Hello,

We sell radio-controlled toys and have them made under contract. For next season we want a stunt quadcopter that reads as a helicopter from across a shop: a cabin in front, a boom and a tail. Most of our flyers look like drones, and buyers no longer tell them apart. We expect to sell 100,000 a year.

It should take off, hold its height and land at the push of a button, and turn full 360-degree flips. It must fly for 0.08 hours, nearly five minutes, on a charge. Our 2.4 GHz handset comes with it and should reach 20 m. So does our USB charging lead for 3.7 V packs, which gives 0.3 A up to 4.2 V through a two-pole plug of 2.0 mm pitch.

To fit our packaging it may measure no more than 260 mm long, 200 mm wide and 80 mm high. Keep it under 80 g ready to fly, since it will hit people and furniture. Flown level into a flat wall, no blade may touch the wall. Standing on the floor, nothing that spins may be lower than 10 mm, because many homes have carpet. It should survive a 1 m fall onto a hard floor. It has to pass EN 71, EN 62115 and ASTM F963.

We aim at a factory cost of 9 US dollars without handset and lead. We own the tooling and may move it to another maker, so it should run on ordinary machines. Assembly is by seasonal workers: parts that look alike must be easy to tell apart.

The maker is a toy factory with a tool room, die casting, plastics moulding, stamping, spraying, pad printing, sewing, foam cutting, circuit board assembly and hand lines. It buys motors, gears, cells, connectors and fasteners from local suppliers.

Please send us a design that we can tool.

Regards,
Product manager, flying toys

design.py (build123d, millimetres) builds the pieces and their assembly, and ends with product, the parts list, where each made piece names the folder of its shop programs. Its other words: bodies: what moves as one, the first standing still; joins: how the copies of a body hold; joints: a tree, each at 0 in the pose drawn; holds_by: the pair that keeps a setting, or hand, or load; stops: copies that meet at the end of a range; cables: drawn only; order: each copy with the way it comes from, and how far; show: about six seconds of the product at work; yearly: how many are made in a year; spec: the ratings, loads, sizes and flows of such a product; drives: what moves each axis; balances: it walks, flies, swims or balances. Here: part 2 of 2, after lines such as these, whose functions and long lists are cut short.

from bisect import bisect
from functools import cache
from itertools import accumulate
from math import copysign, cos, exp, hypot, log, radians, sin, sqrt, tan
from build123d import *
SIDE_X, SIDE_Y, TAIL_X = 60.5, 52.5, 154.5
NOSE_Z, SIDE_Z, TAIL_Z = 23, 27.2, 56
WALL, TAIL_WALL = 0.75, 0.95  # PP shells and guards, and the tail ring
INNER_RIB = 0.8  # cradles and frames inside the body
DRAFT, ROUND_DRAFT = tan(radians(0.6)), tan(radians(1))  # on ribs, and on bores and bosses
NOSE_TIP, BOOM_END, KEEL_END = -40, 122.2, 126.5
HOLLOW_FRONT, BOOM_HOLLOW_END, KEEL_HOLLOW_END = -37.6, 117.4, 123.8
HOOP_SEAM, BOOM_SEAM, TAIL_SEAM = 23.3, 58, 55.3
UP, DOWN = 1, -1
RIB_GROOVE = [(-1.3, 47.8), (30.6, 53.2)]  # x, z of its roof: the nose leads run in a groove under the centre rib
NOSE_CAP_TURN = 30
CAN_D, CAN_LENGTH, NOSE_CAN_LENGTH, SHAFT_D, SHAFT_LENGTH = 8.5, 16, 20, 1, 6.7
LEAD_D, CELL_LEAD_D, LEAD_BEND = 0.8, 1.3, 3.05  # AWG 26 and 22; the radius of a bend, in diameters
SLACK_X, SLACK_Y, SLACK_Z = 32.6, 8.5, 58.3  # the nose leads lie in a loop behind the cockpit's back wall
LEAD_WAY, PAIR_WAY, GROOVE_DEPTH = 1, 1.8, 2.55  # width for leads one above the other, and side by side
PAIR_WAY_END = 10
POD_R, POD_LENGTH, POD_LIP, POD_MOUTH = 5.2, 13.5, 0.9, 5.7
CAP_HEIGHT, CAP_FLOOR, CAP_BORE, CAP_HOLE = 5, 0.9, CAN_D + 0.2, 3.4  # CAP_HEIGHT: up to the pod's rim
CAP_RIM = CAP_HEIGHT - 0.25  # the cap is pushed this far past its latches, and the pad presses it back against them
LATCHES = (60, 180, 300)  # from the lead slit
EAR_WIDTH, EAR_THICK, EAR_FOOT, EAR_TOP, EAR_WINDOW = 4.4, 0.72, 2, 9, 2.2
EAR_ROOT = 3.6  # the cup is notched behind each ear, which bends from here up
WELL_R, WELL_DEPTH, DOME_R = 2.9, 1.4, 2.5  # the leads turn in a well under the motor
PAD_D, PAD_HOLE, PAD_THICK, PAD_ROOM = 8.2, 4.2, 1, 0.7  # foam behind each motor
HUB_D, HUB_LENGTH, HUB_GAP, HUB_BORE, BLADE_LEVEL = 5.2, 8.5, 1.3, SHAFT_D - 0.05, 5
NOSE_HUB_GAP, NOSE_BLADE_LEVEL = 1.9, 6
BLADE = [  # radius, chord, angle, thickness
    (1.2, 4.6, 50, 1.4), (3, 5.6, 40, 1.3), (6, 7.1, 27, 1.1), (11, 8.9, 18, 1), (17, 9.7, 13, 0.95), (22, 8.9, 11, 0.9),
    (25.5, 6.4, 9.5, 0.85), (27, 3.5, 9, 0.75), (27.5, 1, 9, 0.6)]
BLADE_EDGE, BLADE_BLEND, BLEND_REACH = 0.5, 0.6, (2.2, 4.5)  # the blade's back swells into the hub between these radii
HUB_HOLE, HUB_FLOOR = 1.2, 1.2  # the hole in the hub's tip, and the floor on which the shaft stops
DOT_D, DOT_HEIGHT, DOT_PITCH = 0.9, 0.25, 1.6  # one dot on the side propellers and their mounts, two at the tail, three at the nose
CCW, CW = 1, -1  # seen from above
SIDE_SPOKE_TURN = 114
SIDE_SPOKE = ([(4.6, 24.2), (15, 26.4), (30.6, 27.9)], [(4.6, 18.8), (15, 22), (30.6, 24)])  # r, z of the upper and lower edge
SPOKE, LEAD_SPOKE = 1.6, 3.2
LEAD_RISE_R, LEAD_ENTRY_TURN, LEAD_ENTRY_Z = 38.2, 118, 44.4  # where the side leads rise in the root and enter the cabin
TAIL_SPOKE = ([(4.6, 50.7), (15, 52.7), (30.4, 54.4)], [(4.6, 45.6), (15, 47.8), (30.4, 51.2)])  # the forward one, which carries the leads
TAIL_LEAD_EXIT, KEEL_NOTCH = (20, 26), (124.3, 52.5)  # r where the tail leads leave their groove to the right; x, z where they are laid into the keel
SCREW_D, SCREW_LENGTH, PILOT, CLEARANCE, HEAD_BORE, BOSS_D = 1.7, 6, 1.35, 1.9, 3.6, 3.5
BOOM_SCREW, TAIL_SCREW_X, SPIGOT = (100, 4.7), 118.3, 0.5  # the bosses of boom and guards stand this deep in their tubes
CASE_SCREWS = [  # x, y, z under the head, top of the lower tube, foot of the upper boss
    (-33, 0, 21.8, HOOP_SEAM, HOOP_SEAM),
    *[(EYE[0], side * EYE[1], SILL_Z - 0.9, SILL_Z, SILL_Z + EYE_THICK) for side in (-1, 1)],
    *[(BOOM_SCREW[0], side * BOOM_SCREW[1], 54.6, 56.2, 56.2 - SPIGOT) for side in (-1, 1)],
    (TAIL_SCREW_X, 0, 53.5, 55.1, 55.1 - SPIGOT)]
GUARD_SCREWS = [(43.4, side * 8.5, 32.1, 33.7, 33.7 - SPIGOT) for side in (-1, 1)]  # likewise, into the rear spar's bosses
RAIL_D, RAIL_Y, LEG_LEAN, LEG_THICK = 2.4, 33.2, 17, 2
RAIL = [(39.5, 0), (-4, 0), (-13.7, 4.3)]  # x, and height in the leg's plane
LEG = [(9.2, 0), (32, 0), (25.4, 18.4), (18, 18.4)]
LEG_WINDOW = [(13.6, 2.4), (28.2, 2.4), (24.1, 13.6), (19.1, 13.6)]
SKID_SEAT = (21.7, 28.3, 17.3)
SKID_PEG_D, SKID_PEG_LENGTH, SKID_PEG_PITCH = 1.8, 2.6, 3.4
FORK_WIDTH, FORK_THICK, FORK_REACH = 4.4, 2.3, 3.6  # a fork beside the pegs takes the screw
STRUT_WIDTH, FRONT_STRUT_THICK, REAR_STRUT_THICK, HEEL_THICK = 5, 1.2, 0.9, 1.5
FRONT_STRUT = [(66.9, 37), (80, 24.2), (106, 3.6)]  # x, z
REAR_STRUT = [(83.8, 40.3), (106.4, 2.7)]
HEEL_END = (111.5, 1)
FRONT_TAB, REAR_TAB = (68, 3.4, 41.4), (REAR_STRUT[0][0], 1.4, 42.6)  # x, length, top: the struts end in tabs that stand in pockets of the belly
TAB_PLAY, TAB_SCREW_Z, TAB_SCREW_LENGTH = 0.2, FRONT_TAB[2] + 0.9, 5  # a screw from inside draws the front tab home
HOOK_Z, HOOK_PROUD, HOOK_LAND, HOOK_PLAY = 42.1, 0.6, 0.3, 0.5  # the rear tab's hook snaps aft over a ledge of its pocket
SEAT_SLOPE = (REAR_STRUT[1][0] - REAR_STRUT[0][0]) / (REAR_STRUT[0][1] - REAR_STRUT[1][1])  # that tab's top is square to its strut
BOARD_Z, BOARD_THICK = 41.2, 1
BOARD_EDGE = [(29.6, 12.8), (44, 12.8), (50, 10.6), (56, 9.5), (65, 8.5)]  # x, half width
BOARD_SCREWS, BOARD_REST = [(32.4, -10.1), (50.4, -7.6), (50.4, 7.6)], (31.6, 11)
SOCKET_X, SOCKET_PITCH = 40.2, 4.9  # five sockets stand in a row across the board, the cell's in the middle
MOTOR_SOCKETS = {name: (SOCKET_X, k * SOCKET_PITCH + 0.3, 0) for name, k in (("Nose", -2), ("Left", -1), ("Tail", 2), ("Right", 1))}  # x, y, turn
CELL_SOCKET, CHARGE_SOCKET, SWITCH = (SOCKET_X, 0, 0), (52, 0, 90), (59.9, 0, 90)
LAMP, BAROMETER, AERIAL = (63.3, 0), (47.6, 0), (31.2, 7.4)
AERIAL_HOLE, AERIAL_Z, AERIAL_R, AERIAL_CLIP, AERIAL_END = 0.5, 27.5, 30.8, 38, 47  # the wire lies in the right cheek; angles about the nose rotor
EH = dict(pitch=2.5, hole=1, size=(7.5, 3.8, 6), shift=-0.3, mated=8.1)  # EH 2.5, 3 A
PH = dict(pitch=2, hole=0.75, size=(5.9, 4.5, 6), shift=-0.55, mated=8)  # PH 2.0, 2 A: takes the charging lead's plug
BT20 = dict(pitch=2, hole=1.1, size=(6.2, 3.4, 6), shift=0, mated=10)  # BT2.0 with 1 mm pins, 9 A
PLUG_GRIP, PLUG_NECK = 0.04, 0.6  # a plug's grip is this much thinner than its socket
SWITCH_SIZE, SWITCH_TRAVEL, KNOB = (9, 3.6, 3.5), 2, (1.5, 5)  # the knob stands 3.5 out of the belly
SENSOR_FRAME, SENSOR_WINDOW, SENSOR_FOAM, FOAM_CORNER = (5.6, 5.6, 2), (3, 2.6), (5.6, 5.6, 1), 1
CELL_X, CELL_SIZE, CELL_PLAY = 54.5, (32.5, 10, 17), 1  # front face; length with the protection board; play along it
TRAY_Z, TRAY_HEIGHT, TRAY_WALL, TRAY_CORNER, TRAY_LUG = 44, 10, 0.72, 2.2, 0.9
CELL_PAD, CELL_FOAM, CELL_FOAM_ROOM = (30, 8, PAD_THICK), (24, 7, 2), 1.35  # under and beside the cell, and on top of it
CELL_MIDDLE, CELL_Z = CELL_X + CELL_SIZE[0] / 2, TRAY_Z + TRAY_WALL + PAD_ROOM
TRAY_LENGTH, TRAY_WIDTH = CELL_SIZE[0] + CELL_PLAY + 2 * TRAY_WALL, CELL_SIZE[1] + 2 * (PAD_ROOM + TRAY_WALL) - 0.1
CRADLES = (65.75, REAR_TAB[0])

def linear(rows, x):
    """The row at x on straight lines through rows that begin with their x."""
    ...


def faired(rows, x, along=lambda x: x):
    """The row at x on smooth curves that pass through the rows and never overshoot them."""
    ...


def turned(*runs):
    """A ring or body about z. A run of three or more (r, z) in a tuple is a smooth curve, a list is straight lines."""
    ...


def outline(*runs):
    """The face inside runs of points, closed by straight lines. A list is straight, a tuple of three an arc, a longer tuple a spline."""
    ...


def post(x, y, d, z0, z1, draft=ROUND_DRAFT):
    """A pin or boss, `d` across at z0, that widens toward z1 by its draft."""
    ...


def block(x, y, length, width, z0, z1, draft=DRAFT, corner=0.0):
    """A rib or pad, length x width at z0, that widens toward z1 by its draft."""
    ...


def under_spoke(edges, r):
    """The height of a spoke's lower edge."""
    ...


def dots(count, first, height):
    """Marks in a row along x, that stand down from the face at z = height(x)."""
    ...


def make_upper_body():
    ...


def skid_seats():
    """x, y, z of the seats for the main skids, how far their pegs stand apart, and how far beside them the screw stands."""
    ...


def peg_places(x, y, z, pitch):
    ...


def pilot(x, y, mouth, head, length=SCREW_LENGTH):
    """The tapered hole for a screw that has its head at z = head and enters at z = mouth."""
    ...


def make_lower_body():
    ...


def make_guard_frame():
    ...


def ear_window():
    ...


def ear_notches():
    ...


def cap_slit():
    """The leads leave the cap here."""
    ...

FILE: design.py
def cup():
    """What both kinds of cap share. It stands on z = 0."""
    bore, inside, outside = CAP_BORE / 2, POD_R + 0.1, POD_R + 0.1 + EAR_THICK
    with BuildPart() as cap:
        add(turned([(0, 0), (POD_R - 0.06, 0), (POD_R, CAP_RIM), (0, CAP_RIM)]))
        fillet(cap.edges().filter_by(GeomType.CIRCLE).sort_by(Axis.Z)[0], 0.5)
        add(ear_notches(), mode=Mode.SUBTRACT)
        with BuildPart(mode=Mode.PRIVATE) as ear:
            add(turned([(POD_R - 0.4, EAR_FOOT), (outside - 0.4, EAR_FOOT), (outside + 0.05, EAR_FOOT + 0.8), (outside - 0.02, EAR_TOP), (inside + 0.3, EAR_TOP),
                        (inside + 0.04, EAR_TOP - 0.6), (inside - 0.01, EAR_ROOT), (POD_R - 0.4, EAR_ROOT)]))
            add(block(POD_R, 0, 6, EAR_WIDTH, EAR_TOP + 1, 0), mode=Mode.INTERSECT)
            add(ear_window(), mode=Mode.SUBTRACT)
        add([Rot(Z=angle) * ear.part for angle in LATCHES])
        add(turned([(0, CAP_FLOOR), (bore, CAP_FLOOR), (bore + 0.04, CAP_RIM - 0.4), (bore + 0.25, CAP_RIM), (0, CAP_RIM)]), mode=Mode.SUBTRACT)
    return cap.part


def make_motor_cap():
    """Its lead slit lies along +x. The dome under it holds the leads' bend."""
    low = -WELL_DEPTH - WALL
    with BuildPart() as cap:
        add([cup(), turned([(0, low), (DOME_R, low), (POD_R - 0.65, 0), (0, 0)])])
        add(turned([(0, -WELL_DEPTH), (WELL_R - 0.8, -WELL_DEPTH), (WELL_R, 0.8 - WELL_DEPTH), (WELL_R + 0.05, CAP_FLOOR + 1), (0, CAP_FLOOR + 1)]), mode=Mode.SUBTRACT)
        add(cap_slit(), mode=Mode.SUBTRACT)
    return cap.part


def make_nose_cap():
    with BuildPart() as cap:
        add(cup())
        add(post(0, 0, CAP_HOLE, -1, 2, 0), mode=Mode.SUBTRACT)
        add([Pos(0, WELL_R + 0.3) * Rot(X=180) * dot for dot in dots(3, -DOT_PITCH, lambda x: 0)], mode=Mode.SUBTRACT)
    return cap.part


BLADE_STATIONS = (1.2, 2.2, 2.8, 3.5, 4.5, 6, 8, 10.5, 13, 15.5, 18, 20.5, 22.5, 24.2, 25.5, 26.4, 27, 27.35, 27.5)


def chord_line(radius):
    """Half the chord as (y, z) toward the leading edge of a counter-clockwise blade, and the blade's thickness."""
    chord, angle, thick = faired(BLADE, radius)
    return chord / 2 * cos(radians(angle)), chord / 2 * sin(radians(angle)), thick / cos(radians(angle))


def propeller(hand, level, depth, marks):
    """The hub's motor end lies at z = 0 and the blades at z = level, which is below it on the nose. All blow downward. The shaft stops at `depth`."""
    way, r, edge = UP if level > 0 else DOWN, HUB_D / 2, BLADE_EDGE / 2
    with BuildPart() as blade:
        for radius in BLADE_STATIONS:
            y, z, thick = chord_line(radius)
            y *= hand
            back = level + BLADE_BLEND * min(max((BLEND_REACH[1] - radius) / (BLEND_REACH[1] - BLEND_REACH[0]), 0), 1) ** 2
            with BuildSketch(Plane.YZ.offset(radius)):
                add(outline([(-y, level - z - edge), (y, level + z - edge)], ((y, back + z + edge), (0, back + thick - edge), (-y, back - z + edge))))
        loft()
        add(dots(marks, 7, lambda x: level - edge))
    with BuildPart() as prop:
        hub = [(0, 0), (r - 0.1, 0), (r, way * level), (r - 0.06, HUB_LENGTH), (0, HUB_LENGTH)]
        add(turned([(x, way * z) for x, z in hub]))
        rims = prop.edges().filter_by(GeomType.CIRCLE).sort_by(Axis.Z)[::way]
        fillet(rims[-1], 1.2)
        fillet(rims[0], 0.4)
        add([blade.part, Rot(Z=180) * blade.part])
        bore = [(0, 0), (HUB_BORE / 2 + 0.25, 0), (HUB_BORE / 2, 0.4), (HUB_BORE / 2, depth), (0, depth)]
        add([turned([(x, way * z) for x, z in bore]), post(0, 0, HUB_HOLE, way * (depth + HUB_FLOOR), way * (HUB_LENGTH + 1))], mode=Mode.SUBTRACT)
    return prop.part


def make_side_propeller():
    # With three rotors of one hand the aircraft would spin. Both side rotors turn clockwise against nose and tail: the left one is pitched like the right one
    return propeller(CW, BLADE_LEVEL, SHAFT_LENGTH - POD_LIP - HUB_GAP, 1)


def make_tail_propeller():
    return propeller(CCW, BLADE_LEVEL, SHAFT_LENGTH - POD_LIP - HUB_GAP, 2)


def make_nose_propeller():
    return propeller(CCW, -NOSE_BLADE_LEVEL, SHAFT_LENGTH - CAP_FLOOR - NOSE_HUB_GAP, 3)


def skid_peg(x, y, z):
    """A peg with a lead-in, standing on z."""
    with BuildPart() as peg:
        add(post(x, y, SKID_PEG_D, z - 0.1, z + SKID_PEG_LENGTH, 0))
        chamfer(peg.edges().group_by(Axis.Z)[-1], 0.3)
    return peg.part


def fork(reach):
    """A lug that runs along +y under z = 0, slotted for a screw at y = reach."""
    tip = reach + 1.8
    with BuildPart() as lug:
        add(block(0, FORK_THICK / 2, FORK_WIDTH, FORK_THICK, 0, tip, -DRAFT))
        add(block(0, 0, CLEARANCE, 3 * FORK_THICK, reach, tip + 1), mode=Mode.SUBTRACT)
        with BuildSketch(Plane.XZ):
            with Locations((0, reach)):
                Circle(CLEARANCE / 2 - 0.02)
        extrude(amount=2 * FORK_THICK, both=True, mode=Mode.SUBTRACT)
    return Rot(X=-90) * lug.part


LEG_PLANE = Plane((0, -RAIL_Y, RAIL_D / 2), x_dir=(1, 0, 0), z_dir=(0, -cos(radians(LEG_LEAN)), sin(radians(LEG_LEAN))))


@cache
def make_left_skid():
    x, y, z = SKID_SEAT
    with BuildPart() as skid:
        with BuildLine(LEG_PLANE) as rail:
            straight = Line(RAIL[0], RAIL[1])
            TangentArc(RAIL[1], RAIL[2], tangent=straight % 1)
        path = rail.wire()
        with BuildSketch(Plane(path @ 0, z_dir=path % 0)):
            Circle(RAIL_D / 2)
        sweep(path=path)
        fillet(skid.faces().sort_by(Axis.X)[-1].edges(), 0.9)
        with Locations(path @ 1):
            Sphere(RAIL_D / 2 + 0.1)
        with BuildPart(mode=Mode.PRIVATE) as leg:
            with BuildSketch(LEG_PLANE):
                add(outline(LEG))
                with BuildSketch(mode=Mode.SUBTRACT) as window:
                    add(outline(LEG_WINDOW))
                    fillet(window.vertices(), 1.5)
            extrude(amount=LEG_THICK / 2, both=True, dir=(0, -1, 0))
            fillet(leg.edges().filter_by(lambda e: e.length > 15 and abs((e % 0).X) < 0.9), 0.6)
            split(bisect_by=Plane.XY.offset(z), keep=Keep.BOTTOM)
        add([leg.part, Pos(x, -y, z) * fork(FORK_REACH), *(skid_peg(*place) for place in peg_places(x, -y, z, SKID_PEG_PITCH))])
    return skid.part


def make_right_skid():
    with BuildPart() as skid:
        add(make_left_skid().mirror(Plane.XZ))
    return skid.part


def tab_pilot():
    return pilot(FRONT_TAB[0], 0, FRONT_TAB[2], TAB_SCREW_Z, TAB_SCREW_LENGTH)


def tab_side(tab, strut):
    """A tab seen from the side. The front one is chamfered; the rear one has a sloping seat, and a hook with a lead-in."""
    x, length, top = tab
    front, back, rise = x - length / 2, x + length / 2, SEAT_SLOPE * length / 2
    feet = [(front, strut[0][1] - 0.2), (back, *linear(strut, back))]
    if tab == FRONT_TAB:
        return outline([*feet, (back, top - 0.3), (back - 0.3, top), (front + 0.3, top), (front, top - 0.3)])
    return outline([*feet, (back, HOOK_Z), (back + HOOK_PROUD, HOOK_Z), (back + HOOK_PROUD, HOOK_Z + HOOK_LAND), (back, top + rise), (front, top - rise)])


def make_tail_skid():
    """Two thin straps meet at the heel, so that a landing loads them along their length."""
    with BuildPart() as skid:
        with BuildSketch(Plane.XZ):
            with BuildLine():
                ThreePointArc(*FRONT_STRUT)
            trace(line_width=FRONT_STRUT_THICK)
            with BuildLine():
                strut = Line(*REAR_STRUT)
            trace(line_width=REAR_STRUT_THICK)
            with BuildLine():
                Line(strut @ 0.95, strut @ 1)
                TangentArc(strut @ 1, HEEL_END, tangent=strut % 1)
            trace(line_width=HEEL_THICK)
            # The tabs lie inside the belly
            add([tab_side(FRONT_TAB, FRONT_STRUT), tab_side(REAR_TAB, REAR_STRUT)])
        extrude(amount=STRUT_WIDTH / 2, both=True)
        add(tab_pilot(), mode=Mode.SUBTRACT)
    return skid.part


# ---- Board, tray and foam

BOARD_TOP = BOARD_Z + BOARD_THICK
BOARD_OUTLINE = [(x, -y) for x, y in BOARD_EDGE] + BOARD_EDGE[::-1]
SOCKETS = [*((place, EH) for place in MOTOR_SOCKETS.values()), (CELL_SOCKET, BT20), (CHARGE_SOCKET, PH)]


def pin_places(place, kind):
    """Pins 1 and 2 of a socket on the board."""
    x, y, turn = place
    return [(x + d * cos(radians(turn)), y + d * sin(radians(turn))) for d in (-kind["pitch"] / 2, kind["pitch"] / 2)]


def make_flight_board():
    with BuildPart() as board:
        with BuildSketch():
            add(outline(BOARD_OUTLINE))
            with Locations(BOARD_SCREWS):
                Circle(CLEARANCE / 2, mode=Mode.SUBTRACT)
            for place, kind in SOCKETS:
                with Locations(pin_places(place, kind)):
                    Circle(kind["hole"] / 2, mode=Mode.SUBTRACT)
            with Locations(AERIAL):
                Circle(AERIAL_HOLE / 2, mode=Mode.SUBTRACT)
        extrude(amount=BOARD_THICK)
    return board.part


def make_cell_tray():
    """A flat floor and four walls round the cell. Its lugs stand between the lower body's cradles."""
    with BuildPart() as tray:
        add(block(0, 0, TRAY_LENGTH, TRAY_WIDTH, 0, TRAY_HEIGHT))
        fillet(tray.edges().filter_by(Axis.X).group_by(Axis.Z)[0], TRAY_CORNER)
        for x, way in zip(CRADLES, (1, -1)):
            add(block(x - CELL_MIDDLE + way * (INNER_RIB + 0.25), 0, INNER_RIB, TRAY_WIDTH + 2 * TRAY_LUG, TRAY_CORNER + 0.5, TRAY_HEIGHT))
        with BuildPart(mode=Mode.SUBTRACT) as bay:
            add(block(0, 0, TRAY_LENGTH - 2 * TRAY_WALL, TRAY_WIDTH - 2 * TRAY_WALL, TRAY_WALL, TRAY_HEIGHT))
            fillet(bay.edges().filter_by(Axis.X).group_by(Axis.Z)[0], TRAY_CORNER - TRAY_WALL)
        chamfer(tray.faces().sort_by(Axis.Z)[-1].inner_wires()[0].edges(), 0.3)
    return tray.part


def make_motor_pad():
    """A ring that is open on +x, and slips sideways round the leads."""
    with BuildPart() as pad:
        with BuildSketch():
            Circle(PAD_D / 2)
            Circle(PAD_HOLE / 2, mode=Mode.SUBTRACT)
            Rectangle(PAD_D, PAIR_WAY, align=(Align.MIN, Align.CENTER), mode=Mode.SUBTRACT)
        extrude(amount=PAD_THICK)
    return pad.part


def foam_strip(length, width, thick):
    with BuildPart() as strip:
        with BuildSketch():
            RectangleRounded(length, width, FOAM_CORNER)
        extrude(amount=thick)
    return strip.part


def make_cell_foam():
    return foam_strip(*CELL_FOAM)


def make_cell_pad():
    return foam_strip(*CELL_PAD)


def make_sensor_frame():
    """Stands round the pressure sensor and carries its cover."""
    with BuildPart() as frame:
        add(foam_strip(*SENSOR_FRAME))
        with BuildSketch():
            RectangleRounded(*SENSOR_WINDOW, FOAM_CORNER / 2)
        extrude(amount=SENSOR_FRAME[2], mode=Mode.SUBTRACT)
    return frame.part


def make_sensor_foam():
    """Open cells keep the rotors' gusts off the pressure sensor."""
    return foam_strip(*SENSOR_FOAM)


# ---- Bought parts


def motor_can(length):
    """Can with its front bush, fixed magnet and brush cap; the front face lies at z = 0."""
    r, bush, end = CAN_D / 2, SHAFT_D / 2 + 0.02, -length
    with BuildPart() as can:
        add(turned([(bush, 0.5), (1.5, 0.5), (1.5, 0), (r - 0.3, 0), (r, -0.3), (r, end + 0.2), (r - 0.2, end), (0, end), (0, end + 1), (1.2, end + 1),
                    (1.2, end + 2.6), (r - 0.4, end + 2.6), (r - 0.4, -0.5), (1.5, -0.5), (1.5, -1.4), (3.1, -1.4), (3.1, end + 4.4), (bush, end + 4.4)]))
    return can.part


def motor_rotor(length):
    """Shaft, commutator and cup winding."""
    r, end = SHAFT_D / 2, -length
    with BuildPart() as rotor:
        add(turned([(0, SHAFT_LENGTH), (r - 0.15, SHAFT_LENGTH), (r, SHAFT_LENGTH - 0.15), (r, end + 4.35), (1.3, end + 4.35), (1.3, end + 4), (3.3, end + 4), (3.3, -1.2), (3.7, -1.2),
                    (3.7, end + 3), (0.9, end + 3), (0.9, end + 1.05), (0, end + 1.05)]))
    return rotor.part


def make_cell():
    """The protection board with its thermistor lies under the tape at its front end."""
    with BuildPart() as cell:
        Box(*CELL_SIZE, align=(Align.MIN, Align.CENTER, Align.MIN))
        fillet(cell.edges().filter_by(Axis.X), 1.5)
    return cell.part


def plug_nose(kind, z0, z1, tight=0.0):
    """The part of a plug that enters its socket, with the rib that keys it."""
    length, width, _ = kind["size"]
    return block(0, kind["shift"], length - 1 + tight, width - 1.1 + tight, z0, z1, 0) + block(0, kind["shift"] + width / 2 - 0.6, 0.8, 0.7, z0, z1, 0)


def socket(kind):
    """Its tails are clipped to 0.8 under the board."""
    length, width, high = kind["size"]
    with BuildPart() as header:
        add(block(0, kind["shift"], length, width, 0, high, 0))
        add([plug_nose(kind, 1, high), block(0, kind["shift"], length - 1.1, width - 1.2, high - 0.45, high, 0.6)], mode=Mode.SUBTRACT)
        add([post(x, y, kind["hole"] - 0.1, 0, -BOARD_THICK - 0.8, 0) for x, y in pin_places((0, 0, 0), kind)])
    return header.part


def plug(kind):
    length, width, high = kind["size"]
    with BuildPart() as housing:
        add(plug_nose(kind, 1.1, high, PLUG_GRIP))
        chamfer(housing.edges().group_by(Axis.Z)[0], 0.25)
        add(block(0, kind["shift"], length, width - PLUG_NECK, high, kind["mated"], 0))
    return housing.part


def make_switch():
    length, width, high = SWITCH_SIZE
    with BuildPart() as case:
        add(block(0, 0, length, width, 0, high, 0))
        add([block(0, 0, 4 + SWITCH_TRAVEL, 2.4, 1.5, high - 0.4, 0), block(0, 0, KNOB[0] + SWITCH_TRAVEL + 0.2, KNOB[0] + 0.1, 2, high, 0)], mode=Mode.SUBTRACT)
    return case.part


def make_switch_slider():
    high = SWITCH_SIZE[2]
    with BuildPart() as slider:
        add([block(0, 0, 4, 2.3, 1.5, high - 0.45, 0), block(0, 0, KNOB[0], KNOB[0], 2, high + KNOB[1], 0)])
    return slider.part


def make_screw(length=SCREW_LENGTH):
    r, head = SCREW_D / 2, 1.6
    with BuildPart() as screw:
        add(turned([(0, -length), (0.15, -length), (r, 1.36 - length), (r, 0), (head, 0), (head, 0.8), (1.1, 1.4), (0, 1.4)]))
        add([block(0, 0, 1.8, 0.4, 0.6, 2, 0), block(0, 0, 0.4, 1.8, 0.6, 2, 0)], mode=Mode.SUBTRACT)
    return screw.part


# ---- Places

ROTORS = {  # x, y, z of the motor's front face, the way its shaft points, the angle of its lead slit
    "Nose": (0, 0, NOSE_Z + CAP_FLOOR, DOWN, 0),
    "Left": (SIDE_X, -SIDE_Y, SIDE_Z - POD_LIP, UP, SIDE_SPOKE_TURN),
    "Tail": (TAIL_X, 0, TAIL_Z - POD_LIP, UP, 180),
    "Right": (SIDE_X, SIDE_Y, SIDE_Z - POD_LIP, UP, -SIDE_SPOKE_TURN)}
HANDS = {"Nose": CCW, "Left": CW, "Tail": CCW, "Right": CW}
MOTOR_PLACES = [Location((x, y, z), (0, 0, turn)) * Rot(X=0 if way == UP else 180) for x, y, z, way, turn in ROTORS.values()]
PAD_PLACES = [place * Pos(0, 0, -length - (PAD_THICK + PAD_ROOM) / 2) for place, length in zip(MOTOR_PLACES, (NOSE_CAN_LENGTH, *3 * [CAN_LENGTH]))]
CELL_PAD_PLACES = [Location((CELL_MIDDLE, 0, CELL_Z), (180, 0, 0)),
                   *(Location((CELL_MIDDLE, side * CELL_SIZE[1] / 2, TRAY_Z + TRAY_HEIGHT - CELL_PAD[1] / 2), (-90 * side, 0, 0)) for side in (-1, 1))]
CAP_PLACES = [Location((x, y, z + POD_LIP - POD_LENGTH - CAP_HEIGHT), (0, 0, turn)) if way == UP else Location((x, y, NOSE_Z), (0, 0, NOSE_CAP_TURN))
              for x, y, z, way, turn in ROTORS.values()]


def on_board(x, y, turn):
    return Location((x, y, BOARD_TOP), (0, 0, turn))


def under_board(x, y, turn):
    return Location((x, y, BOARD_Z), (0, 0, turn)) * Rot(X=180)


# ---- Leads


def cable(corners, d, colour):
    """A lead along straight runs, with a bend at each corner."""
    points = [Vector(corner) for corner in corners]
    ways = [(b - a).normalized() for a, b in zip(points, points[1:])]
    through = [(points[0], ways[0])]
    for point, before, after in zip(points[1:], ways, ways[1:]):
        leg = max(LEAD_BEND * d * tan(radians(before.get_angle(after) / 2)), 0.6)
        through += [(point - before * leg, before), (point + after * leg, after)]
    through.append((points[-1], ways[-1]))
    return {"d": d, "finish": f"{colour} plastic", "through": [["frame", list(point), list(way)] for point, way in through]}


def nose_lead(k, pin):
    """From the brush cap under the centre rib, and round a loop to the plug: it lets the top be held 30 above the body. k is 0 for the upper lead and 1 for the lower."""
    x, apart, level = 0.9 * k - 0.45, 0.88 * k, BOARD_TOP + EH["mated"] + 3
    run = [(u, 0, linear(RIB_GROOVE, u)[0] - 0.47 - apart) for u in (x, SLACK_X)]
    loop = [(SLACK_X, SLACK_Y + apart, run[-1][2] - 0.3), (SLACK_X, SLACK_Y + apart, SLACK_Z + apart), (SLACK_X, pin[1], level + apart)]
    return [(x, 0, NOSE_Z + CAP_FLOOR + NOSE_CAN_LENGTH), *run, *loop, (*pin, level + apart)]

def spoke_lead(name, k, radii):
    """From the brush cap through the cap's well, up the pod's slit and along the spoke's groove, about the rotor axis with the spoke along +x."""
    edges, end = TAIL_SPOKE if name == "Tail" else SIDE_SPOKE, ROTORS[name][2] - CAN_LENGTH
    slit, bend, beside = CAN_D / 2 + 0.5, LEAD_BEND * LEAD_D + 0.02, 0.84 * k - 0.42
    level = lambda r: under_spoke(edges, r) + GROOVE_DEPTH - 0.45 - 0.85 * k
    return [(slit - 2 * bend, 2.5 * beside, end), (slit - 2 * bend, beside, end - bend), (slit, beside, end - bend), (slit, beside, level(slit)), *((r, 0, level(r)) for r in radii)]


def side_lead(name, k, pin):
    """Up inside the root, into the cabin and over a loop to the plug."""
    run, rise = spoke_lead(name, k, (PAIR_WAY_END - 0.5, 16, 23, 30)), LEAD_RISE_R + 0.85 * k
    entry = [(rise, 0, LEAD_ENTRY_Z - 0.85 * k), (rise + 5.6, 0, LEAD_ENTRY_Z - 0.85 * k), (rise + 6.6, 0, 58.6 - 1.2 * k)]
    corners = [Vector(p).rotate(Axis.Z, turn) for turn, part in ((SIDE_SPOKE_TURN, [*run, (rise, 0, run[-1][2])]), (LEAD_ENTRY_TURN, entry)) for p in part]
    corners = [(SIDE_X + p.X, (SIDE_Y - p.Y) * (1 if name == "Right" else -1), p.Z) for p in corners]
    return [*corners, (*pin, corners[-1][2])]


def tail_lead(k, pin):
    """Into the keel from the right, past its screws, along the tray's right side and down to the plug."""
    *run, (r, _, z) = spoke_lead("Tail", k, (PAIR_WAY_END - 0.5, TAIL_LEAD_EXIT[0] + 0.3, TAIL_LEAD_EXIT[1] - 1.2))
    beside, level, tray = LEAD_SPOKE / 2 + 0.7, TAIL_SEAM - 1.1 - 0.85 * k, TRAY_WIDTH / 2 - 0.3
    keel = [(KEEL_END - 0.8, beside), (KEEL_HOLLOW_END - 1, beside), (TAIL_SCREW_X + 1.2, 3.2), (TAIL_SCREW_X - 2, 3.2), (BOOM_SCREW[0] + 5, 0), (BOOM_SCREW[0] - 3, 0)]
    cabin = [(CELL_MIDDLE + TRAY_LENGTH / 2 + 1.3, tray, level + 1.1), (CELL_X - 1 - 0.5 * k, tray, level + 1.1), (SOCKET_X + 5.5, pin[1] - 0.6, level), (*pin, level)]
    return [*((TAIL_X - x, -y, h) for x, y, h in run), (TAIL_X - r, beside, z), *((x, y, level) for x, y in keel), *cabin]


def motor_leads(name):
    """Pin 1 is the plus."""
    pins, way = pin_places(MOTOR_SOCKETS[name], EH), ROTORS[name][3]
    colours = dict(zip(pins, ("red", "blue") if HANDS[name] * way == CW else ("white", "black")))
    leads = []
    for k, pin in enumerate(sorted(pins, reverse=name in ("Left", "Right"))):
        corners = nose_lead(k, pin) if name == "Nose" else tail_lead(k, pin) if name == "Tail" else side_lead(name, k, pin)
        leads.append(cable([*corners, (*pin, BOARD_TOP + EH["mated"])], LEAD_D, colours[pin]))
    return leads


def cell_leads():
    """From the cell's front end over a loop to the plug, with slack to lift it out of its socket."""
    return [cable([(CELL_X, side, z), (CELL_X - 3, side, z), (CELL_X - 7, 0, top), (x, y, top), (x, y, BOARD_TOP + BT20["mated"])], CELL_LEAD_D, colour)
            for (x, y), colour, side, z, top in zip(pin_places(CELL_SOCKET, BT20), ("red", "black"), (-1, 1), (59.5, 57.5), (63, 61))]


def aerial():
    """A quarter wave of 2.4 GHz, 31 long: down from the board and round the duct into the right cheek, 23 or more from the cell."""
    round_duct = [(AERIAL_R * cos(radians(angle)), AERIAL_R * sin(radians(angle)), AERIAL_Z) for angle in (AERIAL_CLIP - 14, AERIAL_CLIP - 4, AERIAL_CLIP + 4, AERIAL_END)]
    return cable([(*AERIAL, BOARD_Z), (*AERIAL, AERIAL_Z), *round_duct], LEAD_D, "grey")


if __name__ == "__main__":
    can, rotor, cap, pad, screw = motor_can(CAN_LENGTH), motor_rotor(CAN_LENGTH), make_motor_cap(), make_motor_pad(), make_screw()
    side_propeller, motor_socket, motor_plug, cell_pad = make_side_propeller(), socket(EH), plug(EH), make_cell_pad()
    assembly = Compound(children=[
        Location((0, 0, 0)) * make_lower_body(),  # Lower body-1
        Location((0, 0, 0)) * make_upper_body(),  # Upper body-1
        Location((0, 0, 0)) * make_guard_frame(),  # Guard frame-1
        Location((0, 0, 0)) * make_left_skid(),  # Left skid-1
        Location((0, 0, 0)) * make_right_skid(),  # Right skid-1
        Location((0, 0, 0)) * make_tail_skid(),  # Tail skid-1
        MOTOR_PLACES[0] * motor_can(NOSE_CAN_LENGTH),  # Nose motor can-1
        MOTOR_PLACES[0] * motor_rotor(NOSE_CAN_LENGTH),  # Nose motor rotor-1
        *[place * can for place in MOTOR_PLACES[1:]],  # Motor can
        *[place * rotor for place in MOTOR_PLACES[1:]],  # Motor rotor
        *[place * pad for place in PAD_PLACES],  # Motor pad
        CAP_PLACES[0] * make_nose_cap(),  # Nose cap-1
        *[place * cap for place in CAP_PLACES[1:]],  # Motor cap
        Location((0, 0, NOSE_Z - NOSE_HUB_GAP)) * make_nose_propeller(),  # Nose propeller-1
        *[Location((SIDE_X, y, SIDE_Z + HUB_GAP)) * side_propeller for y in (-SIDE_Y, SIDE_Y)],  # Side propeller
        Location((TAIL_X, 0, TAIL_Z + HUB_GAP)) * make_tail_propeller(),  # Tail propeller-1
        Location((0, 0, BOARD_Z)) * make_flight_board(),  # Flight board-1
        *[on_board(*place) * motor_socket for place in MOTOR_SOCKETS.values()],  # Motor socket
        *[on_board(*place) * motor_plug for place in MOTOR_SOCKETS.values()],  # Motor plug
        on_board(*CELL_SOCKET) * socket(BT20),  # Cell socket-1
        on_board(*CELL_SOCKET) * plug(BT20),  # Cell plug-1
        under_board(*CHARGE_SOCKET) * socket(PH),  # Charge socket-1
        under_board(*SWITCH) * make_switch(),  # Power switch-1
        under_board(*SWITCH) * Pos(-SWITCH_TRAVEL / 2, 0) * make_switch_slider(),  # Switch slider-1
        on_board(*BAROMETER, 0) * make_sensor_frame(),  # Sensor frame-1
        on_board(*BAROMETER, 0) * Pos(0, 0, SENSOR_FRAME[2]) * make_sensor_foam(),  # Sensor foam-1
        Location((CELL_MIDDLE, 0, TRAY_Z)) * make_cell_tray(),  # Cell tray-1
        Location((CELL_X, 0, CELL_Z)) * make_cell(),  # Cell-1
        *[place * cell_pad for place in CELL_PAD_PLACES],  # Cell pad
        Location((CELL_MIDDLE, 0, CELL_Z + CELL_SIZE[2])) * make_cell_foam(),  # Cell foam-1
        *[Location((x, y, seat), (180, 0, 0)) * screw for x, y, seat, _, _ in CASE_SCREWS],  # Case screw
        *[on_board(x, y, 0) * screw for x, y in BOARD_SCREWS],  # Board screw
        *[Location((x, y, seat), (180, 0, 0)) * screw for x, y, seat, _, _ in GUARD_SCREWS],  # Guard screw
        *[Location((x, y + reach, z - FORK_THICK + DRAFT * abs(reach)), (180, 0, 0)) * screw for x, y, z, _, reach in skid_seats()],  # Skid screw
        Location((FRONT_TAB[0], 0, TAB_SCREW_Z)) * make_screw(TAB_SCREW_LENGTH),  # Tail skid screw-1
    ])

BLUE, ORANGE, BLACK = "#16348f plastic", "#f4500a plastic", "#1c1c1e plastic"
MOTOR, NOSE_MOTOR = "coreless motor 8.5 x 16, 3.7 V, 2 A, 1 mm shaft", "coreless motor 8.5 x 20, 3.7 V, 2.7 A, 1 mm shaft"
SLIDE_SWITCH = "slide switch MSS-22D18 with a 5 mm knob, 6 V 0.3 A"
ABOVE, BELOW = [0, 0, 1], [0, 0, -1]


def copies(piece, count):
    return [f"{piece}-{n}" for n in range(1, count + 1)]


# Nose, left, tail, right
CANS, SHAFTS, CAPS = ([f"{nose}-1", *copies(other, 3)] for nose, other in (("Nose motor can", "Motor can"), ("Nose motor rotor", "Motor rotor"), ("Nose cap", "Motor cap")))
PROPELLERS = ["Nose propeller-1", "Side propeller-1", "Tail propeller-1", "Side propeller-2"]
PODS = ["Upper body-1", "Guard frame-1", "Lower body-1", "Guard frame-1"]
TORQUES = [(0.00185, 0.0047, 30500), *3 * [(0.0015, 0.0035, 27500)]]  # N m at full throttle and stalled; rpm at full throttle
PLUGS = list(zip([*copies("Motor plug", 4), "Cell plug-1"], [*copies("Motor socket", 4), "Cell socket-1"]))


def motor_steps(name):
    """Motor, pad and cap go into their pod from below; the nose motor has its pad above it. The leads are then pressed into their groove."""
    n = list(ROTORS).index(name)
    motor, foam = {"put": [CANS[n], SHAFTS[n]], "from": BELOW, "travel": 32}, {"put": [f"Motor pad-{n + 1}"], "from": BELOW, "travel": 26}
    return [*([foam, motor] if name == "Nose" else [motor, foam]), {"put": [CAPS[n]], "from": BELOW, "travel": 14}]


def turn_all(turns, seconds):
    return {"move": {f"{name.lower()} rotor": 360 * HANDS[name] * count for name, count in zip(ROTORS, turns)}, "seconds": seconds, "steady": True}


product = {
    "name": "HeliFury 360 helicopter-style quadcopter",
    "yearly": 100000,
    "balances": True,
    "pieces": {
        "Upper body": {"folder": "upper_body", "material": "PP", "finish": BLUE},
        "Lower body": {"folder": "lower_body", "material": "PP", "finish": BLUE},
        "Guard frame": {"folder": "guard_frame", "material": "PP", "finish": BLUE},
        "Left skid": {"folder": "left_skid", "material": "PA6", "finish": BLACK},
        "Right skid": {"folder": "right_skid", "material": "PA6", "finish": BLACK},
        "Tail skid": {"folder": "tail_skid", "material": "PA6", "finish": BLACK},
        "Motor cap": {"folder": "motor_cap", "material": "PP", "finish": BLUE},
        "Nose cap": {"folder": "nose_cap", "material": "PP", "finish": BLUE},
        "Cell tray": {"folder": "cell_tray", "material": "PP", "finish": BLACK},
        "Nose propeller": {"folder": "nose_propeller", "material": "PP", "finish": ORANGE},
        "Side propeller": {"folder": "side_propeller", "material": "PP", "finish": ORANGE},
        "Tail propeller": {"folder": "tail_propeller", "material": "PP", "finish": ORANGE},
        "Flight board": {"folder": "flight_board", "material": "FR4", "finish": "green plastic"},
        "Motor pad": {"folder": "motor_pad", "material": "foam", "finish": "black foam"},
        "Cell foam": {"folder": "cell_foam", "material": "foam", "finish": "black foam"},
        "Cell pad": {"folder": "cell_pad", "material": "foam", "finish": "black foam"},
        "Sensor frame": {"folder": "sensor_frame", "material": "foam", "finish": "black foam"},
        "Sensor foam": {"folder": "sensor_foam", "material": "foam", "finish": "black foam"},
        "Motor can": {"bought": MOTOR, "material": "steel", "finish": "nickel", "grams": 3.2},
        "Motor rotor": {"bought": MOTOR, "material": "steel", "finish": "copper", "grams": 0.6},
        "Nose motor can": {"bought": NOSE_MOTOR, "material": "steel", "finish": "nickel", "grams": 4.2},
        "Nose motor rotor": {"bought": NOSE_MOTOR, "material": "steel", "finish": "copper", "grams": 0.75},
        "Cell": {"bought": "lithium-polymer pouch cell 101730, 3.7 V 380 mAh 30C, with protection board and thermistor cut-out", "finish": "aluminium", "grams": 9.6},
        "Motor socket": {"bought": "socket EH 2.5, two poles, 3 A", "material": "PA6", "finish": "white plastic", "grams": 0.17},
        "Motor plug": {"bought": "plug EH 2.5, two poles, 3 A", "material": "PA6", "finish": "white plastic", "grams": 0.12},
        "Cell socket": {"bought": "socket BT2.0, two poles, 9 A", "material": "PA6", "finish": "white plastic", "grams": 0.2},
        "Cell plug": {"bought": "plug BT2.0, two poles, 9 A", "material": "PA6", "finish": "white plastic", "grams": 0.2},
        "Charge socket": {"bought": "socket PH 2.0, two poles, 2 A", "material": "PA6", "finish": "white plastic", "grams": 0.12},
        "Power switch": {"bought": SLIDE_SWITCH, "material": "steel", "finish": "nickel", "grams": 0.25},
        "Switch slider": {"bought": SLIDE_SWITCH, "material": "PA6", "finish": "black plastic", "grams": 0.03},
        **{f"{use} screw": {"bought": f"TAPPING {SCREW_D}x{SCREW_LENGTH}"} for use in ("Case", "Board", "Guard", "Skid")},
        "Tail skid screw": {"bought": f"TAPPING {SCREW_D}x{TAB_SCREW_LENGTH}"},
    },
    "bodies": {"frame": ["Lower body-1"], **{f"{name.lower()} propeller": [shaft, blades] for name, shaft, blades in zip(ROTORS, SHAFTS, PROPELLERS)}, "slider": ["Switch slider-1"]},
    "joins": [
        *[[can, pod, "press"] for can, pod in zip(CANS, PODS)],
        *[[cap, pod, "snap"] for cap, pod in zip(CAPS, PODS)],
        *[[blades, shaft, "press"] for blades, shaft in zip(PROPELLERS, SHAFTS)],
        ["Upper body-1", "Lower body-1", "snap"],  # the ledges on the tail ring's two lugs, which let go when a lug is pressed outward; screws hold the rest
        ["Tail skid-1", "Lower body-1", "snap"],  # the hook on the rear tab; a screw holds the front one
        *[[part, "Flight board-1", "solder"] for part in (*(header for _, header in PLUGS), "Charge socket-1", "Power switch-1")],
        # The plugs hold by their sprung contacts, and pull out by hand
        *[[*pair, "press"] for pair in PLUGS],
        # The foam is self-adhesive
        ["Sensor frame-1", "Flight board-1", "glue"], ["Sensor foam-1", "Sensor frame-1", "glue"], *[[foam, "Cell-1", "glue"] for foam in ("Cell foam-1", *copies("Cell pad", 3))],
    ],
    "joints": [
        *[{"name": f"{name.lower()} rotor", "type": "hinge", "on": "frame", "moves": f"{name.lower()} propeller", "at": [x, y, z], "axis": ABOVE} for name, (x, y, z, _, _) in ROTORS.items()],
        {"name": "power", "type": "slide", "on": "frame", "moves": "slider", "at": [*SWITCH[:2], BOARD_Z - 2], "axis": [0, 1, 0], "range": [0, SWITCH_TRAVEL], "holds_by": ["Switch slider-1", "Power switch-1"]},
    ],
    "stops": [{"joint": "power", "at": end, "between": ["Switch slider-1", "Power switch-1"]} for end in (0, SWITCH_TRAVEL)],
    # Direct drive. At full throttle on 3.7 V the nose rotor lifts 37 g and each of the others 30 g.
    # A hover at 70 g asks 22.5 g of the nose, 17.5 g of each side and 12.5 g of the tail: level thrust is 1.64 times the weight.
    "drives": [{"joint": f"{name.lower()} rotor", "by": [can, shaft], "rated": rated, "peak": peak, "speed": rpm * 6} for name, can, shaft, (rated, peak, rpm) in zip(ROTORS, CANS, SHAFTS, TORQUES)],
    # VBAT: cell, 3.7 V, 11 A (30C), by its red and black leads and a 9 A plug to J5. It gives 3.6 A in a hover and 8.7 A at full throttle.
    # Nose, left, tail and right motor: MOSFETs Q1 to Q4 (20 A on this copper) with flyback diodes, 3 A sockets J1 to J4. At full throttle the nose draws 2.7 A
    # and the others 2 A; stalled they draw 6.7 and 4.7 A, for the 0.2 s after which the controller stops them.
    # Seen from its shaft, the tail motor turns counter-clockwise (white plus, black minus) and the other three clockwise (red plus, blue minus).
    # +3V0: regulator U5 behind the power switch, 3.0 V, 40 mA, for controller U1, gyroscope and accelerometer U2, pressure sensor U3, radio U4 and the lamp.
    # The motors' current does not pass the switch.
    # CHARGE: socket J6 in the belly, which the switch joins to the cell when it is off. The charger (0.3 A up to 4.2 V) is in the USB lead, a unit of its own like the handset.
    # Stop: the power switch takes the supply from the controller, and the gates' resistors turn all four MOSFETs off. The controller stops the motors on the handset's command,
    # on loss of signal, and when the cell's voltage or the gyroscope tells of a blocked rotor. The cell's protection board opens on a short, heat or deep discharge.
    # There are no brakes or encoders.
    "cables": [*(lead for name in ROTORS for lead in motor_leads(name)), aerial(), *cell_leads()],
    "order": [
        {"put": ["Lower body-1"]},
        {"put": ["Tail skid-1"], "from": BELOW, "travel": 12},
        {"put": ["Tail skid screw-1"], "from": ABOVE, "travel": 25},
        *motor_steps("Tail"),
        {"group": "guards", "steps": [{"put": ["Guard frame-1"]}, *motor_steps("Left"), *motor_steps("Right")]},
        {"put": ["@guards"], "from": ABOVE, "travel": 50},
        {"put": copies("Guard screw", 2), "from": BELOW, "travel": 30},
        {"group": "board", "steps": [
            {"put": ["Flight board-1"]},
            {"put": ["Charge socket-1"], "from": BELOW, "travel": 8},
            {"put": ["Power switch-1", "Switch slider-1"], "from": BELOW, "travel": 8},
            {"put": [header for _, header in PLUGS], "from": ABOVE, "travel": 8},
            {"put": ["Sensor frame-1"], "from": ABOVE, "travel": 8},
            {"put": ["Sensor foam-1"], "from": ABOVE, "travel": 8}]},
        {"put": ["@board"], "from": ABOVE, "travel": 30},
        {"put": copies("Board screw", 3), "from": ABOVE, "travel": 25},
        {"put": ["Cell tray-1"], "from": ABOVE, "travel": 16},
        {"group": "cell", "steps": [
            {"put": ["Cell-1"]},
            *({"put": [foam], "from": way, "travel": 5} for foam, way in zip((*copies("Cell pad", 3), "Cell foam-1"), (BELOW, [0, -1, 0], [0, 1, 0], ABOVE)))]},
        {"put": ["@cell"], "from": ABOVE, "travel": 16},
        # The nose motor is plugged in by hand like the others, on its loop of lead, while the top is held above the body
        {"group": "top", "steps": [{"put": ["Upper body-1"]}, *motor_steps("Nose")]},
        {"put": [housing for housing, _ in PLUGS], "from": ABOVE, "travel": 8},
        {"put": ["@top"], "from": ABOVE, "travel": 50},
        {"put": copies("Case screw", len(CASE_SCREWS)), "from": BELOW, "travel": 30},
        {"put": ["Left skid-1", "Right skid-1"], "from": BELOW, "travel": 12},
        {"put": copies("Skid screw", 2), "from": BELOW, "travel": 20},
        {"put": PROPELLERS[:1], "from": BELOW, "travel": 12},
        {"put": PROPELLERS[1:], "from": ABOVE, "travel": 16},
    ],
    "show": [{"move": {"power": SWITCH_TRAVEL}, "seconds": 0.4}, {"light": True, "seconds": 0.3}, turn_all((1, 1, 1, 1), 1), turn_all((6, 6, 6, 6), 1.8),
             turn_all((9, 10, 11, 10), 1.3), turn_all((12, 15, 14, 15), 1.3)],
    "spec": {"size": [230, 179, 68], "grams": 65, "volts": 3.7, "run_hours": 0.08},
}
